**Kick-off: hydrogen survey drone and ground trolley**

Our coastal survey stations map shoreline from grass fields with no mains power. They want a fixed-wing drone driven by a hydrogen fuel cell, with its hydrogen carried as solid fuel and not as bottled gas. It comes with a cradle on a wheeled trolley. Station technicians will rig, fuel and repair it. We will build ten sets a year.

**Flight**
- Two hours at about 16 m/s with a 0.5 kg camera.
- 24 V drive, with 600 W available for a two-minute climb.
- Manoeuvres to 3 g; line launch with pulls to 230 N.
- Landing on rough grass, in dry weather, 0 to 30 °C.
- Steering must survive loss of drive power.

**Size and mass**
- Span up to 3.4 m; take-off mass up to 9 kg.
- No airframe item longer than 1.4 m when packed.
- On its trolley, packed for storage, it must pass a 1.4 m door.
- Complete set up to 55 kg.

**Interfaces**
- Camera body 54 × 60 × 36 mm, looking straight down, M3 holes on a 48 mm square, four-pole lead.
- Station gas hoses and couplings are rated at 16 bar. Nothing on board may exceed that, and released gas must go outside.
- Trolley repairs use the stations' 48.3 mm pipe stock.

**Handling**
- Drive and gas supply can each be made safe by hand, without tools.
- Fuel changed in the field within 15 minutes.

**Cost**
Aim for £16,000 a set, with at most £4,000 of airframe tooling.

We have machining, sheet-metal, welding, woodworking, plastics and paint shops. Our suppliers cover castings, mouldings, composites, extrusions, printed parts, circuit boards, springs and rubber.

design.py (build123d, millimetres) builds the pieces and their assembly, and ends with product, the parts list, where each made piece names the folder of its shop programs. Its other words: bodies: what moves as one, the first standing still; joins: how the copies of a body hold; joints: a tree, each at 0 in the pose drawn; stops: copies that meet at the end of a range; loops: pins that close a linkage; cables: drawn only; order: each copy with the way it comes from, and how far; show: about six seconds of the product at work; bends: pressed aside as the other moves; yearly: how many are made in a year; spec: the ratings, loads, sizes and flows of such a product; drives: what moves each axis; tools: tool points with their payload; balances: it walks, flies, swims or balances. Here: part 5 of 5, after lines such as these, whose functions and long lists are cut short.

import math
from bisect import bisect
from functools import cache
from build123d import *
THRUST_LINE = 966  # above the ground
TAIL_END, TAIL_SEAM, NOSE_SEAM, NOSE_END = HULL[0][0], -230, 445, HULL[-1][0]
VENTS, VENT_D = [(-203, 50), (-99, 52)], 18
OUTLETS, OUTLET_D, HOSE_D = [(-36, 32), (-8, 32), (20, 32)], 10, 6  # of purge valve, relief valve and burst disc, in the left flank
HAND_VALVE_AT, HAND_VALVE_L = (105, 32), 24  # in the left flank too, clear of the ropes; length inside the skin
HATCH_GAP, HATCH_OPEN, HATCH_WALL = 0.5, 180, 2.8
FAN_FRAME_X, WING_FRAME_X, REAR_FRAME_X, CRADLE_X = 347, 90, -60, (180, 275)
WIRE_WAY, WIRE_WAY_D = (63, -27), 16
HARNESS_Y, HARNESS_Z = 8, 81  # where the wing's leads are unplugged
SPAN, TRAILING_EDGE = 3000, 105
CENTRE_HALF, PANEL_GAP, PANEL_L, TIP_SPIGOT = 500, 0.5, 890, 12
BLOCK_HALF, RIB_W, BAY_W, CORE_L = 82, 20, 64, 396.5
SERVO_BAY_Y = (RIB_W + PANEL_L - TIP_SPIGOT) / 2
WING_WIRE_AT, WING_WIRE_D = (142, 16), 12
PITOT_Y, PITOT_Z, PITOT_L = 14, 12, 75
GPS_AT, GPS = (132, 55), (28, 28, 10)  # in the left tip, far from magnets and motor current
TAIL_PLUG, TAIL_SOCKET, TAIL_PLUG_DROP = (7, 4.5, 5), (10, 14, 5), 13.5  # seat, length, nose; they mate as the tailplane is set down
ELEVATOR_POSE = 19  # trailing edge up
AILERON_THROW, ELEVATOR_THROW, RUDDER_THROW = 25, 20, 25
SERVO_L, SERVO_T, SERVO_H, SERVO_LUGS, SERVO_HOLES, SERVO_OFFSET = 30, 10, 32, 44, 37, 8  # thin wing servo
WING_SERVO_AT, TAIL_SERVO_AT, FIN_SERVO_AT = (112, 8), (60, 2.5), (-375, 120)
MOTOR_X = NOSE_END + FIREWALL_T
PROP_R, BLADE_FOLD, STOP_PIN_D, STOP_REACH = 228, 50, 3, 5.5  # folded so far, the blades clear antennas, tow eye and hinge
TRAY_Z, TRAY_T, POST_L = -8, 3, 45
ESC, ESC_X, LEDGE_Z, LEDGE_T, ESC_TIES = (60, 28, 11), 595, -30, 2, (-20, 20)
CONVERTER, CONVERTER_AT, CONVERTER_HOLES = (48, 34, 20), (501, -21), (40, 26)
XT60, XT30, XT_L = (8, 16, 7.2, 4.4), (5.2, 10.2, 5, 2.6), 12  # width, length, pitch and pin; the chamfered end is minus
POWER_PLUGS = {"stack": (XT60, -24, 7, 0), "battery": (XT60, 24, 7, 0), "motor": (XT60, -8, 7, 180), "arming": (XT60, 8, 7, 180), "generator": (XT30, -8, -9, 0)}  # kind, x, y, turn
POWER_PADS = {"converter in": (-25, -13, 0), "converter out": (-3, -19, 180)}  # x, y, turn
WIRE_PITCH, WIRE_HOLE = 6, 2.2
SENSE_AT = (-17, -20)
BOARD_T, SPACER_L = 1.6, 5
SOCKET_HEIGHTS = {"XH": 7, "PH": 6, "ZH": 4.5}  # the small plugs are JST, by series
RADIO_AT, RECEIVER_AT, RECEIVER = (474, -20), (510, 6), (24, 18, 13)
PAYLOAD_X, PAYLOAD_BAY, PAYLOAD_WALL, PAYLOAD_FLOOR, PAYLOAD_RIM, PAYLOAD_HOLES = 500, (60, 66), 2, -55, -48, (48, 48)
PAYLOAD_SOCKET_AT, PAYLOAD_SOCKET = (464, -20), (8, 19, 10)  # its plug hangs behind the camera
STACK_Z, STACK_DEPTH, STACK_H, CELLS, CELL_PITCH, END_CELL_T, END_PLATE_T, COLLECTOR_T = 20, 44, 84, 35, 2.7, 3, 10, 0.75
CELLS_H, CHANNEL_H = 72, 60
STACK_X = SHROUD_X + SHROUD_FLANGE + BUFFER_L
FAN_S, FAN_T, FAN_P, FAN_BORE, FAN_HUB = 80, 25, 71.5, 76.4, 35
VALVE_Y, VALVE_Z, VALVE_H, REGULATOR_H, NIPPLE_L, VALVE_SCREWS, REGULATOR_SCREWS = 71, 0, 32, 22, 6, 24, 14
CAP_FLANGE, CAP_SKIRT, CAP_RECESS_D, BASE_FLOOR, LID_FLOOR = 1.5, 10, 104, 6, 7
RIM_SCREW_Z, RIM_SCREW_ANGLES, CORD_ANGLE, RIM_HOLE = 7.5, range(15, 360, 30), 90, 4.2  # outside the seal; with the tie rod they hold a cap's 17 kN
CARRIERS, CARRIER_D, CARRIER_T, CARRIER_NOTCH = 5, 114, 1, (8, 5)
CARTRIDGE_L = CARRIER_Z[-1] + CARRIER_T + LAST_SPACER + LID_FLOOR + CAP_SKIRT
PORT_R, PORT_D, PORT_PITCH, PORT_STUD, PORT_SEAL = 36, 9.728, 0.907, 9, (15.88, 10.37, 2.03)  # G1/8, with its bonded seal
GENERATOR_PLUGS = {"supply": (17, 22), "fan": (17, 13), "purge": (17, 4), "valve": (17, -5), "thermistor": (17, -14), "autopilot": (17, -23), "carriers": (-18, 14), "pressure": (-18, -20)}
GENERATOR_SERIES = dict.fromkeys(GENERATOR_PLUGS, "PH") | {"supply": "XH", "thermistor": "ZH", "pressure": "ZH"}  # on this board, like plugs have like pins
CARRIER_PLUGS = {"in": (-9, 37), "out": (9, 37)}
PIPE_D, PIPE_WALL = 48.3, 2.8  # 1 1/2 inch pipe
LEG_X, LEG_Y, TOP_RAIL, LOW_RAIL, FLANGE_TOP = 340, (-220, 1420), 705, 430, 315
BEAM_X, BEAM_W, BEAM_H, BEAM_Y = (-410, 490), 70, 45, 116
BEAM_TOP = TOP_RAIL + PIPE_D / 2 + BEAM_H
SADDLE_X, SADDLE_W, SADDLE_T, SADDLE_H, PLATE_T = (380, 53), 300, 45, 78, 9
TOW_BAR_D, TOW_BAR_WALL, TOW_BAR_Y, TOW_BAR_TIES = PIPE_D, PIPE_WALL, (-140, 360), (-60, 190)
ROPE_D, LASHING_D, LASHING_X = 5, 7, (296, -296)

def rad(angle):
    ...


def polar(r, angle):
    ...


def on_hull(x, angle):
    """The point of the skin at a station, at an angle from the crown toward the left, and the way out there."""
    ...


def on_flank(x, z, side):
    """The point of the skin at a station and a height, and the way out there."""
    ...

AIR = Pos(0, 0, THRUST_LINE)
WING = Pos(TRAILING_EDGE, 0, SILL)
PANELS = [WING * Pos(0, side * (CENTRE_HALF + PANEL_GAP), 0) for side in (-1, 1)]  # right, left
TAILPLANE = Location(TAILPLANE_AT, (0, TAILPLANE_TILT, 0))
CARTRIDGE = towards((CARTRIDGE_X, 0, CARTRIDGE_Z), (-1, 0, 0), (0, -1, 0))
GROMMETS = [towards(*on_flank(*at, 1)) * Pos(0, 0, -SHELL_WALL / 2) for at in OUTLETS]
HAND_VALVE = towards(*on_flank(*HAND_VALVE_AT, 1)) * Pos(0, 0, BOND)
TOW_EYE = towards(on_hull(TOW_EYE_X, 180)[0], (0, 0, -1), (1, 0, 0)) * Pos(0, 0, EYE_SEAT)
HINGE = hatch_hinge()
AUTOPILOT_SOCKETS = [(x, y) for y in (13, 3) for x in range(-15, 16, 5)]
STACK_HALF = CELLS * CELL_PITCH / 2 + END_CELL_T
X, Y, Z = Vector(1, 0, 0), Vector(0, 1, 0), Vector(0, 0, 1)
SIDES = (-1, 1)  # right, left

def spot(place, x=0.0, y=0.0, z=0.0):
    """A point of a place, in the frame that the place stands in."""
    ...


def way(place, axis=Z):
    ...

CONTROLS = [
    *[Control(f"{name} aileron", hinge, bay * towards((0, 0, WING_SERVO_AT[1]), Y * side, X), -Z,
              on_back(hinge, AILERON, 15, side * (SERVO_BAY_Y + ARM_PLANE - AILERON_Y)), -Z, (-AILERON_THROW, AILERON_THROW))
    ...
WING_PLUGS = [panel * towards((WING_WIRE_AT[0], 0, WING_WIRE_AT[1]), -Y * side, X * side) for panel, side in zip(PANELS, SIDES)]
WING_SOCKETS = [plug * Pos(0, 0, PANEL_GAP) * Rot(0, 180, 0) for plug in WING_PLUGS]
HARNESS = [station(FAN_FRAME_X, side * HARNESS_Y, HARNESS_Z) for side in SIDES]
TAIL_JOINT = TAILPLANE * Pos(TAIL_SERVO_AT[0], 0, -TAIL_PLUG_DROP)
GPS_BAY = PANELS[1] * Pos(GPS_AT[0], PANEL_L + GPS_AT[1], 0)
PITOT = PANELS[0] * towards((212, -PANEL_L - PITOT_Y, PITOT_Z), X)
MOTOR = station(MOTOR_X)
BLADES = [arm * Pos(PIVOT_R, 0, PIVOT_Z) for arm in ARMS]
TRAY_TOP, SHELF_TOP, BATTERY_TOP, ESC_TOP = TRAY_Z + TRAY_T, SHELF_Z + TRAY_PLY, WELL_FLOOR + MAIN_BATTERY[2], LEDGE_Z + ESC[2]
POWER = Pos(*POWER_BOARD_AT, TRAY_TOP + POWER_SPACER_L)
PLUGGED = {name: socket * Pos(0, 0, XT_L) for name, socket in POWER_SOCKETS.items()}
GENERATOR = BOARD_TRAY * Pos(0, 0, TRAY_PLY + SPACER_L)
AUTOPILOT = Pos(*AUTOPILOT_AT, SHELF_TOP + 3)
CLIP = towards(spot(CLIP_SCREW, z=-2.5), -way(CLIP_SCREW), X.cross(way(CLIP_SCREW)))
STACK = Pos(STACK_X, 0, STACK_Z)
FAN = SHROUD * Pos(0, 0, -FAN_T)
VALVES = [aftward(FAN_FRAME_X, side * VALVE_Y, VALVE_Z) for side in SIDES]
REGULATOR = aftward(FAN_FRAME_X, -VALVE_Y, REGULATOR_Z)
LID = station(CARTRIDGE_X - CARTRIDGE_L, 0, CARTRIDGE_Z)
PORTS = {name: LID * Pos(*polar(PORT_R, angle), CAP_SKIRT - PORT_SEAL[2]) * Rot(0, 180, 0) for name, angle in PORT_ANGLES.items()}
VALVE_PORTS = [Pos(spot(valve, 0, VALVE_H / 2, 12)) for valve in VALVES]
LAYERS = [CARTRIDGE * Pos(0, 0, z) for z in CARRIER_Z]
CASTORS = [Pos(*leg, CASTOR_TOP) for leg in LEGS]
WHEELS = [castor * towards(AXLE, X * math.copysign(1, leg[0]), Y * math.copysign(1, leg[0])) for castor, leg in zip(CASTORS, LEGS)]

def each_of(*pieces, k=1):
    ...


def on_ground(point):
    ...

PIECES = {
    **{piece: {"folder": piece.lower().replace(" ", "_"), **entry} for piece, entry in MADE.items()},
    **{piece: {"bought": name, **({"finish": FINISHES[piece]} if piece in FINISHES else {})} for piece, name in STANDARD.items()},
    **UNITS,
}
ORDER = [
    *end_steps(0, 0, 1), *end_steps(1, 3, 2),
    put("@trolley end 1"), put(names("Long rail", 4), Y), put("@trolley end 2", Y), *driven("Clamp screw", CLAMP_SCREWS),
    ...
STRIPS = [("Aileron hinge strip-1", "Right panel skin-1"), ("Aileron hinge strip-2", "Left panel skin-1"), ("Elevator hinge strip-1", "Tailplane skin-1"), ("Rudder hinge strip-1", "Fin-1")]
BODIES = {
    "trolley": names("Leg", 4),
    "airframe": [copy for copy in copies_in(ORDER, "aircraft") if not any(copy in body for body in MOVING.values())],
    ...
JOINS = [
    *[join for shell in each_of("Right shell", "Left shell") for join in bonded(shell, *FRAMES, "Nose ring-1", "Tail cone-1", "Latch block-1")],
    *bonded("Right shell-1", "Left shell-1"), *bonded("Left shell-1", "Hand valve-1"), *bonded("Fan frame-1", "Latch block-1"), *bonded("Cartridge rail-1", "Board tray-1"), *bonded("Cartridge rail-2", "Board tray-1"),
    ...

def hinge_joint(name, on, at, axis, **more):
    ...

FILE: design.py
JOINTS = [
    {"name": "lift off", "type": "slide", "on": "trolley", "moves": "airframe", "at": on_ground((0, 0, 0)), "axis": [0, 0, 1], "range": [0, 300], "lifts_off": True},  # once the two ropes are untied
    hinge_joint("propeller", "airframe", MOTOR.position, X),
    *[hinge_joint(f"blade {k + 1}", "propeller", at.position, way(at, Y), range=[0, BLADE_FOLD], holds_by="load") for k, at in enumerate(BLADES)],
    hinge_joint("fan", "airframe", FAN.position, X),
    hinge_joint("hatch", "airframe", HINGE.origin, HINGE.z_dir, range=[0, HATCH_OPEN], holds_by="hand"),
    *[joint for c, (strip, _) in zip(CONTROLS, STRIPS) for joint in (
        hinge_joint(c.name, "airframe", c.hinge.position, way(c.hinge, Y), range=list(c.throw), flexes=strip),
        hinge_joint(f"{c.name} servo", "airframe", c.arm.position, c.axis),
        hinge_joint(f"{c.name} link", f"{c.name} servo", c.ends[0], c.axis))],
    *[joint for k, (castor, wheel) in enumerate(zip(CASTORS, WHEELS)) for joint in (
        {"name": f"castor {k + 1}", "type": "hinge", "on": "trolley", "moves": f"castor {k + 1}", "at": list(castor.position), "axis": [0, 0, 1]},
        {"name": f"wheel {k + 1}", "type": "hinge", "on": f"castor {k + 1}", "moves": f"wheel {k + 1}", "at": list(wheel.position), "axis": [1, 0, 0]})],
]

RED, DARK = "red rubber", "black rubber"
TWIN = (RED, DARK)  # supply and return; the others add one and two signals
TRIPLE, QUAD = ((DARK, RED, "white rubber", "yellow rubber")[:n] for n in (3, 4))


def lead(d, cores, *points, body="airframe", beside=None):
    """A wire, a hose or several cores side by side, along straight runs; corners are bent to over three diameters."""
    cores, frame = [cores] if isinstance(cores, str) else cores, AIR if body == "airframe" else Location()
    points = [spot(frame, *Vector(point)) for point in points]
    runs = [(b - a).normalized() for a, b in zip(points, points[1:])]
    beside = Plane(points[0], z_dir=runs[0]).x_dir if beside is None else beside
    pitch = 2 if cores == TWIN else d  # a twin lead lies at its plug's pitch
    through = [(points[0], runs[0], beside)]
    for corner, before, after in zip(points[1:], runs, runs[1:]):
        turn = before.get_angle(after)
        reach = max((3.2 * d + (len(cores) - 1) * pitch / 2) * math.tan(rad(turn / 2)), 1)
        through.append((corner - before * reach, before, beside))
        beside = beside - (before + after) * beside.dot(after) / (1 + before.dot(after))
        through.append((corner + after * reach, after, beside))
    through.append((points[-1], runs[-1], beside))
    return [{"d": d, "finish": finish, "through": [[body, list(at + side * pitch * (k - (len(cores) - 1) / 2)), list(run)] for at, run, side in through]} for k, finish in enumerate(cores)]


def rise(at, z):
    """The point over or under another, at a height."""
    return Vector(*list(at)[:2], z)


def poles(plug, length=XT_L):
    """The plus and the minus terminal of a plug on the power board."""
    return [spot(PLUGGED[plug], 0, side * POWER_PLUGS[plug][0][2] / 2, length) for side in SIDES]


def converter_lead(pads, k, x):
    """Plus or minus, from the converter's side to the power board's underside."""
    *at, turn = POWER_PADS[pads]
    start, pad = Vector(x, CONVERTER_AT[1] + CONVERTER[1] / 2, 2), spot(POWER * Location((*at, 0), (0, 0, turn)), SIDES[k] * WIRE_PITCH / 2)
    return lead(2.4, TWIN[k], start, rise(pad, start.Z), pad)


def from_generator(plug, height=-8):
    top = spot(GENERATOR, *GENERATOR_PLUGS[plug], BOARD_T + SOCKET_HEIGHTS[GENERATOR_SERIES[plug]])
    return top, rise(top, height)


def into_autopilot(socket, height):
    floor = spot(AUTOPILOT, *AUTOPILOT_SOCKETS[socket], 15)
    return rise(floor, height), floor


def wire_way(side, place, aft=160):
    """Forward through the cradles' wire way on one side; the leads lie round its centre."""
    dy, dz = polar(4.5, 72 * place)
    return [(x, side * WIRE_WAY[0] + dy, WIRE_WAY[1] + dz) for x in (aft, CRADLE_X[1] + 14)]


def past_stack(side, place, front=422):
    """On through the fan frame, and under the stack."""
    dy, dz = polar(4.5, 72 * place)
    return [(x, side * (WIRE_WAY[0] - 3) + dy, WIRE_WAY[1] - 3 + dz) for x in (FAN_FRAME_X - 20, front)]


def generator_lead(plug, side, place, height, *onward, d=1.2, cores=TWIN):
    top, over = from_generator(plug, height)
    return lead(d, cores, top, over, (over.X, side * (WIRE_WAY[0] + 2), height), *wire_way(side, place), *onward, beside=Y)


def wing_leads(k, d, cores, lift, socket, *in_panel):
    """From the autopilot to the fan frame, on to the wing joint, and out along the panel."""
    side, up = SIDES[k], Z * lift
    aft, front = (spot(HARNESS[k], z=z) + up for z in (-RIB_W, RIB_W))
    drop = spot(WING, WING_WIRE_AT[0], side * HARNESS_Y, WING_WIRE_AT[1]) + up
    return [lead(d, cores, front, front + X * 60, (486, 2 + side * 2, 75 + lift), *into_autopilot(socket, 75 + lift)),
            lead(d, cores, spot(WING_SOCKETS[k], z=-RIB_W) + up, drop, rise(drop, aft.Z), aft),
            lead(d, cores, spot(WING_PLUGS[k], z=-RIB_W) + up, *in_panel)]


def tail_lead(place, socket, *start):
    return lead(1.2, TRIPLE, *start, (TAIL_SEAM, -20, 16 + 2 * place), (REAR_FRAME_X, -48, 2 * place), (WING_FRAME_X + 10, -60, 2 * place - 12), *wire_way(-1, place),
                *past_stack(-1, place), (440 + place, -36, 20), (452 + place, 0, 72), (486, 0, 72), *into_autopilot(socket, 72))


def ribbon(k):
    """Feeds a heater carrier through the notches, from the one above it or from the lid."""
    under, notch, mouth = -2.5, CARRIER_D / 2 - 2, CARRIER_PLUGS["in"][1] + 4.5
    start = [spot(PORTS["connector"], z=-PORT_STUD - z) for z in (0, 5)] + [spot(LID, 0, notch, CAP_SKIRT + LID_FLOOR + 5)] if k == CARRIERS - 1 else [
        spot(LAYERS[k + 1], x, y, under) for x, y in ((CARRIER_PLUGS["out"][0], mouth), (CARRIER_PLUGS["out"][0], mouth + 5), (1.5, notch))]
    return lead(1, "grey rubber", *start, *[spot(LAYERS[k], x, y, under) for x, y in ((-1.5, notch), (CARRIER_PLUGS["in"][0], mouth + 5), (CARRIER_PLUGS["in"][0], mouth))])


def hose(*points):
    return lead(HOSE_D, "blue plastic", *points)


def rope(x):
    """Two turns round the fuselage, made fast to the cradle's beam on each side."""
    def on_skin(x, angle):
        point, out = on_hull(x, angle)
        return spot(AIR, *(point + out * (ROPE_D / 2 + 0.8)))

    turns = [on_skin(x + ROPE_D * (k / 24 - 1), 15 * k) for k in range(-4, 53)]
    ends = [[(x - 45, side * (BEAM_Y + BEAM_W / 2 - 8), BEAM_TOP + ROPE_D / 2), (x - 40, side * 116, THRUST_LINE - 10)] for side in SIDES]
    return lead(ROPE_D, "white plastic", *ends[0], *turns, *ends[1][::-1], body="trolley")


def lashing(x):
    """Webbing over both beams, drawn down to the low rail."""
    side, top, rail = BEAM_Y + BEAM_W / 2 + 10, BEAM_TOP + 10, math.copysign(LEG_X, x)
    foot = LOW_RAIL + PIPE_D / 2 + TOW_BAR_D * (x > 0)
    return lead(LASHING_D, "yellow fabric", (rail, 60, foot), (x, -side, BEAM_TOP - BEAM_H - 10), (x, -side, top), (x, side, top), (x, side, BEAM_TOP - BEAM_H - 10), (rail, 76, foot), body="trolley")


STACK_TABS = [spot(STACK, STACK_DEPTH / 2 + 5, side * (STACK_HALF + COLLECTOR_T / 2), STACK_H / 2 + 6) for side in SIDES]
ESC_Z, ESC_FRONT, ESC_END = LEDGE_Z + 6, ESC_X + ESC[1] / 2, ESC[0] / 2
CLIP_EYE, CLIP_RUN = spot(CLIP, -10, 0, 5), way(CLIP, Y) * math.copysign(8, way(CLIP, Y).X)
HOSE_ENDS = {"filter": spot(PORTS["filter"], 15, 0, 38), "fill": spot(PORTS["fill"], z=24), "relief": spot(PORTS["relief"], z=30), "burst": spot(PORTS["burst"], z=22), "purge": spot(VALVE_PORTS[1], z=NIPPLE_L + 9)}
SENSE_PLUG, GENERATOR_PLUG = spot(POWER, *SENSE_AT, BOARD_T + SOCKET_HEIGHTS["PH"]), spot(PLUGGED["generator"], z=20)

# Supply rails
#   Stack, 20 to 35 V, 10 A: through its plug and the shunt to the converter, which holds the main bus at 24.6 V with up to 8 A.
#   Main bus, 21 to 25.2 V: the 6S battery lies straight on it. It gives up to 22 A for two minutes of climb, takes the brake's current, and is charged again in cruise.
#     Motor, 29 A peak: 40 A fuse, arming plug (pulled, it cuts the motor), speed controller, three phases (40 A peak) and the index sensor that parks the blades level.
#     Generator board, 1.3 A behind a 3 A fuse and the red plug (pulled, it cuts the heaters and shuts both valves): its transistors switch the fan, the supply valve
#     and the purge valve; it reads the stack's thermistor, the pressure sensor and the carriers' thermistors, and heats up to two pellets at a time (10 W each)
#     through the cartridge connector and the carriers' ribbons. Comparators cut the heaters at 6 bar or 90 C. Its converter gives 5 V for the logic.
#   Controls, 7.4 V, 5 A: the 2S battery plugs into the autopilot; that feeds and commands the four servos (two wing leads, two tail leads) and the payload socket.
#   Both batteries lift out through the hatch, and are charged outside the aircraft.
#   5 V, 1 A from the autopilot: receiver, telemetry radio, satellite receiver, airspeed sensor. It commands the speed controller and the generator board.
# Small leads are drawn to their sockets, without their plugs and service loops
LEADS = [
    *[lead(2.8, finish, tab, tab + X * 24, (452, pole.Y, 60), rise(pole, 60), pole) for finish, tab, pole in zip(TWIN, STACK_TABS, poles("stack"))],
    *[converter_lead(pads, k, x) for pads, xs in (("converter in", (480, 484)), ("converter out", (497, 491))) for k, x in enumerate(xs)],
    *[lead(3.5, finish, (x, y, BATTERY_TOP), (x, y, 56), rise(pole, 56), pole) for finish, x, y, pole in zip(TWIN, (538, 544), (-8, -4), poles("battery"))],
    *[lead(3.5, finish, (x, ESC_END, ESC_Z), (x, 42, ESC_Z), (x, 42, z), (530, 49, z + 22), (503, 49, z + 28), rise(pole, z + 28), pole)
      for finish, x, z, pole in zip(TWIN, (587, 593), (26, 31), poles("motor"))],
    *[lead(3, finish, (ESC_FRONT, y, ESC_Z), (MOTOR_X + 6.5, y, ESC_Z)) for finish, y in ((RED, -6), (DARK, 0), ("yellow rubber", 6))],
    lead(1, TRIPLE, (ESC_FRONT, -14, ESC_Z), (618, -14, ESC_Z), (632, -24, 0), (MOTOR_X + 6.5, -24, 0)),
    lead(1, TRIPLE, (604, -ESC_END, ESC_Z), (604, -38, ESC_Z), (606, -38, CLIP_EYE.Z), CLIP_EYE + CLIP_RUN, CLIP_EYE - CLIP_RUN, (556, -36, 30), (538, -33, 50), (536, -30, 67), *into_autopilot(13, 67)),
    lead(1.6, TWIN, (538, 20, BATTERY_TOP), (538, 20, 64), (532, 0, 69), *into_autopilot(6, 69)),
    lead(1, TRIPLE, (RECEIVER_AT[0] - 8, 2, SHELF_TOP + RECEIVER[2]), (RECEIVER_AT[0] - 8, 2, 68), *into_autopilot(2, 68)),
    lead(1, QUAD, (RADIO_AT[0] + 4, -31, SHELF_TOP + 26), (RADIO_AT[0] + 4, -31, 75), *into_autopilot(7, 72)),
    lead(1, TRIPLE, SENSE_PLUG, rise(SENSE_PLUG, 66.5), *into_autopilot(0, 66.5), beside=X),
    lead(1.2, QUAD, (*PAYLOAD_SOCKET_AT, TRAY_Z + PAYLOAD_SOCKET[2]), (*PAYLOAD_SOCKET_AT, 22), (492, 8, 32), (492, 8, 68), *into_autopilot(1, 68)),
    *[cores for k, side in enumerate(SIDES) for cores in wing_leads(
        k, 1.2, TRIPLE, 0, 3 + k, spot(PANELS[k], WING_WIRE_AT[0], side * (SERVO_BAY_Y - 10), WING_WIRE_AT[1]), spot(CONTROLS[k].servo, SERVO_L / 2, 0, -10))],
    *wing_leads(0, 1, TRIPLE, 2.5, 11, spot(PANELS[0], WING_WIRE_AT[0], -PANEL_L - PITOT_Y, WING_WIRE_AT[1] + 2.5), PITOT.position),
    *wing_leads(1, 1, QUAD, 2.5, 5, spot(PANELS[1], WING_WIRE_AT[0], PANEL_L + 10, WING_WIRE_AT[1] + 2.5), spot(GPS_BAY, 0, -GPS[1] / 2 - 8, 5), spot(GPS_BAY, 0, -GPS[1] / 2, 5)),
    tail_lead(0, 8, spot(CONTROLS[3].servo, 10, 0, -SERVO_H / 2), (FIN_SERVO_AT[0] + 10, 0, 36)),
    lead(1.2, TRIPLE, spot(CONTROLS[2].servo) - way(TAILPLANE) * SERVO_T / 2, spot(TAIL_JOINT, z=TAIL_PLUG[1])),
    tail_lead(1, 9, spot(TAIL_JOINT, z=-TAIL_SOCKET[1]), spot(TAIL_JOINT, z=-30), (-335, 0, 190), (-335, 0, 36)),
    generator_lead("autopilot", -1, 2, -13, *past_stack(-1, 2), (444, -36, 20), (456, 2, 69), (486, 2, 69), *into_autopilot(10, 69), cores=TRIPLE),
    generator_lead("valve", -1, 3, -10, (CRADLE_X[1] + 14, -VALVE_Y, VALVE_Z), spot(VALVES[0], z=46)),
    generator_lead("thermistor", -1, 4, -7, *past_stack(-1, 4, 396), (396, -30, -33), spot(STACK, STACK_DEPTH / 2, -30, -CELLS_H / 2)),
    generator_lead("purge", 1, 0, -7, (CRADLE_X[1] + 14, VALVE_Y, VALVE_Z), spot(VALVES[1], z=46)),
    generator_lead("fan", 1, 2, -10, (321, 56, -26), (338, 52, 0), (338, FAN_S / 2, 0)),
    generator_lead("supply", 1, 4, -13, *past_stack(1, 4), (446, 44, -6), (456, 19, 56), rise(GENERATOR_PLUG, 56), GENERATOR_PLUG, d=1.6),
    *[lead(d, cores, from_generator(plug)[0], rise(from_generator(plug)[0], 14), spot(PORTS[port], z=50), spot(PORTS[port], z=length), beside=Y)
      for plug, d, cores, port, length in (("carriers", 4, "grey rubber", "connector", 20), ("pressure", 1.2, TRIPLE, "sensor", 26))],
    *[ribbon(k) for k in range(CARRIERS)],
    # Gas: filter, regulator, supply valve, stack, purge valve, overboard; relief valve and burst disc have an outlet each. The hoses are for 16 bar, and are bonded into their grommets.
    # The cartridge is purged and filled from the bottles through its fill coupling, and stays shut when its hose is taken off.
    # In the aircraft that coupling feeds the hand valve, over the connector's lead and under the purge hose.
    hose(HOSE_ENDS["fill"], HOSE_ENDS["fill"] - X * 22, (HAND_VALVE_AT[0], 30, 62), spot(HAND_VALVE, z=-45), spot(HAND_VALVE, z=-HAND_VALVE_L)),
    hose(HOSE_ENDS["filter"], HOSE_ENDS["filter"] - Y * 25, spot(REGULATOR, z=100), spot(REGULATOR, z=38)),
    *[hose(spot(valve, z=-14), (STACK_X + STACK_DEPTH / 2 - 14, side * VALVE_Y, VALVE_Z)) for valve, side in zip(VALVES, SIDES)],
    hose(HOSE_ENDS["purge"], HOSE_ENDS["purge"] + Z * 22, (WING_FRAME_X + 40, 68, 54), (WING_FRAME_X - 20, 58, 54), (0, 30, 50), spot(GROMMETS[0], z=-45), spot(GROMMETS[0], z=2.3)),
    *[hose(HOSE_ENDS[port], HOSE_ENDS[port] - X * 60, spot(grommet, z=-45), spot(grommet, z=2.3)) for port, grommet in zip(("relief", "burst"), GROMMETS[1:])],
    lead(3, "red fabric", *[spot(CARTRIDGE, 0, r, z) for z, radii in ((RIM_SCREW_Z, (49, 70)), (CARTRIDGE_L - RIM_SCREW_Z, (70, 49))) for r in radii]),  # lifting cord, knotted at both ends
    *[rope(x) for x in SADDLE_X], *[lashing(x) for x in LASHING_X],
]

SERVO_STALL, SERVO_SPEED = 0.7, 400  # N m, degrees a second
LINK_RATIOS = [(1.35, 1.52), (1.35, 1.52), (0.68, 0.93), (0.88, 1.3)]  # the servo's turn to the surface's: least and mean over the throw

product = {
    "name": "Solid-hydrogen fuel cell survey drone on its trolley",
    "yearly": 10,
    "pieces": PIECES,
    "bodies": BODIES,
    "joins": JOINS,
    "joints": JOINTS,
    "stops": [{"joint": "hatch", "at": at, "between": ["Hatch-1", "Nose-1"]} for at in (0, HATCH_OPEN)]
             + [{"joint": f"blade {n}", "at": at, "between": [f"Blade-{n}", other]} for n in (1, 2) for at, other in ((0, "Yoke-1"), (BLADE_FOLD, f"Stop pin-{n}"))],
    "bends": [["Rear antenna brush-1", "Telemetry antenna-1"], ["Front antenna brush-1", "Receiver antenna-1"]],
    "loops": [{"between": [f"{c.name} link", c.name], "at": on_ground(c.ends[1]), "axis": list(c.axis)} for c in CONTROLS],
    "drives": [
        {"joint": "propeller", "by": ["Motor windings-1", "Motor bell-1"], "rated": 0.6, "peak": 1.1, "speed": 39000},
        *[{"joint": c.name, "by": each_of("Servo", "Servo output", k=k + 1), "speed": round(SERVO_SPEED / mean),
           "rated": round(SERVO_STALL / 3 * least, 2), "peak": round(SERVO_STALL * least, 2)} for k, (c, (least, mean)) in enumerate(zip(CONTROLS, LINK_RATIOS))],
        {"joint": "fan", "by": ["Fan-1", "Fan rotor-1"], "rated": 0.004, "peak": 0.008, "speed": 44000}],
    "tools": [{"on": "Payload tray-1", "at": on_ground((PAYLOAD_X, 0, PAYLOAD_FLOOR + 20)), "payload_kg": 0.5}],  # a camera that looks down through the window; none is fitted
    "balances": True,
    "cables": [core for cores in LEADS for core in cores],
    "order": ORDER,
    "show": [
        {"move": {"hatch": HATCH_OPEN}, "seconds": 1},
        {"move": {"propeller": 720, "fan": 720, "right aileron": 25, "left aileron": -25}, "seconds": 1, "steady": True},
        {"move": {"propeller": 2160, "fan": 1440, "right aileron": -25, "left aileron": 25, "rudder": 25}, "seconds": 1, "steady": True},
        {"move": {"propeller": 3600, "fan": 2160, "right aileron": 0, "left aileron": 0, "rudder": -25, "elevator": -ELEVATOR_THROW - ELEVATOR_POSE}, "seconds": 1, "steady": True},
        {"move": {"propeller": 5040, "fan": 2880, "rudder": 0, "elevator": ELEVATOR_THROW - ELEVATOR_POSE}, "seconds": 1, "steady": True},
        {"move": {"propeller": 6480, "fan": 3600, "elevator": -ELEVATOR_POSE}, "seconds": 1, "steady": True}],
    # The centre of gravity lies 63 behind the leading edge with the payload and 78 without (26% and 33% of the chord); the neutral point at 43%.
    "spec": {"grams": 45900, "size": [1220, SPAN, None], "volts": 24, "watts": 600, "run_hours": 2,
             "loads": [{"in": "Cartridge barrel-1", "bar": 16}, {"on": "Tow eye-1", "newtons": 230, "way": [1, 0, -0.3], "at": on_ground(spot(TOW_EYE, z=9.5))}],  # the most allowed on board; a tow of 3 g
             "flows": [{"of": "air", "in": on_ground((NOSE_END - 5, 0, 24)), "out": on_ground(on_flank(*VENTS[1], -1)[0] + Y * 3), "bore": 10}]},
}
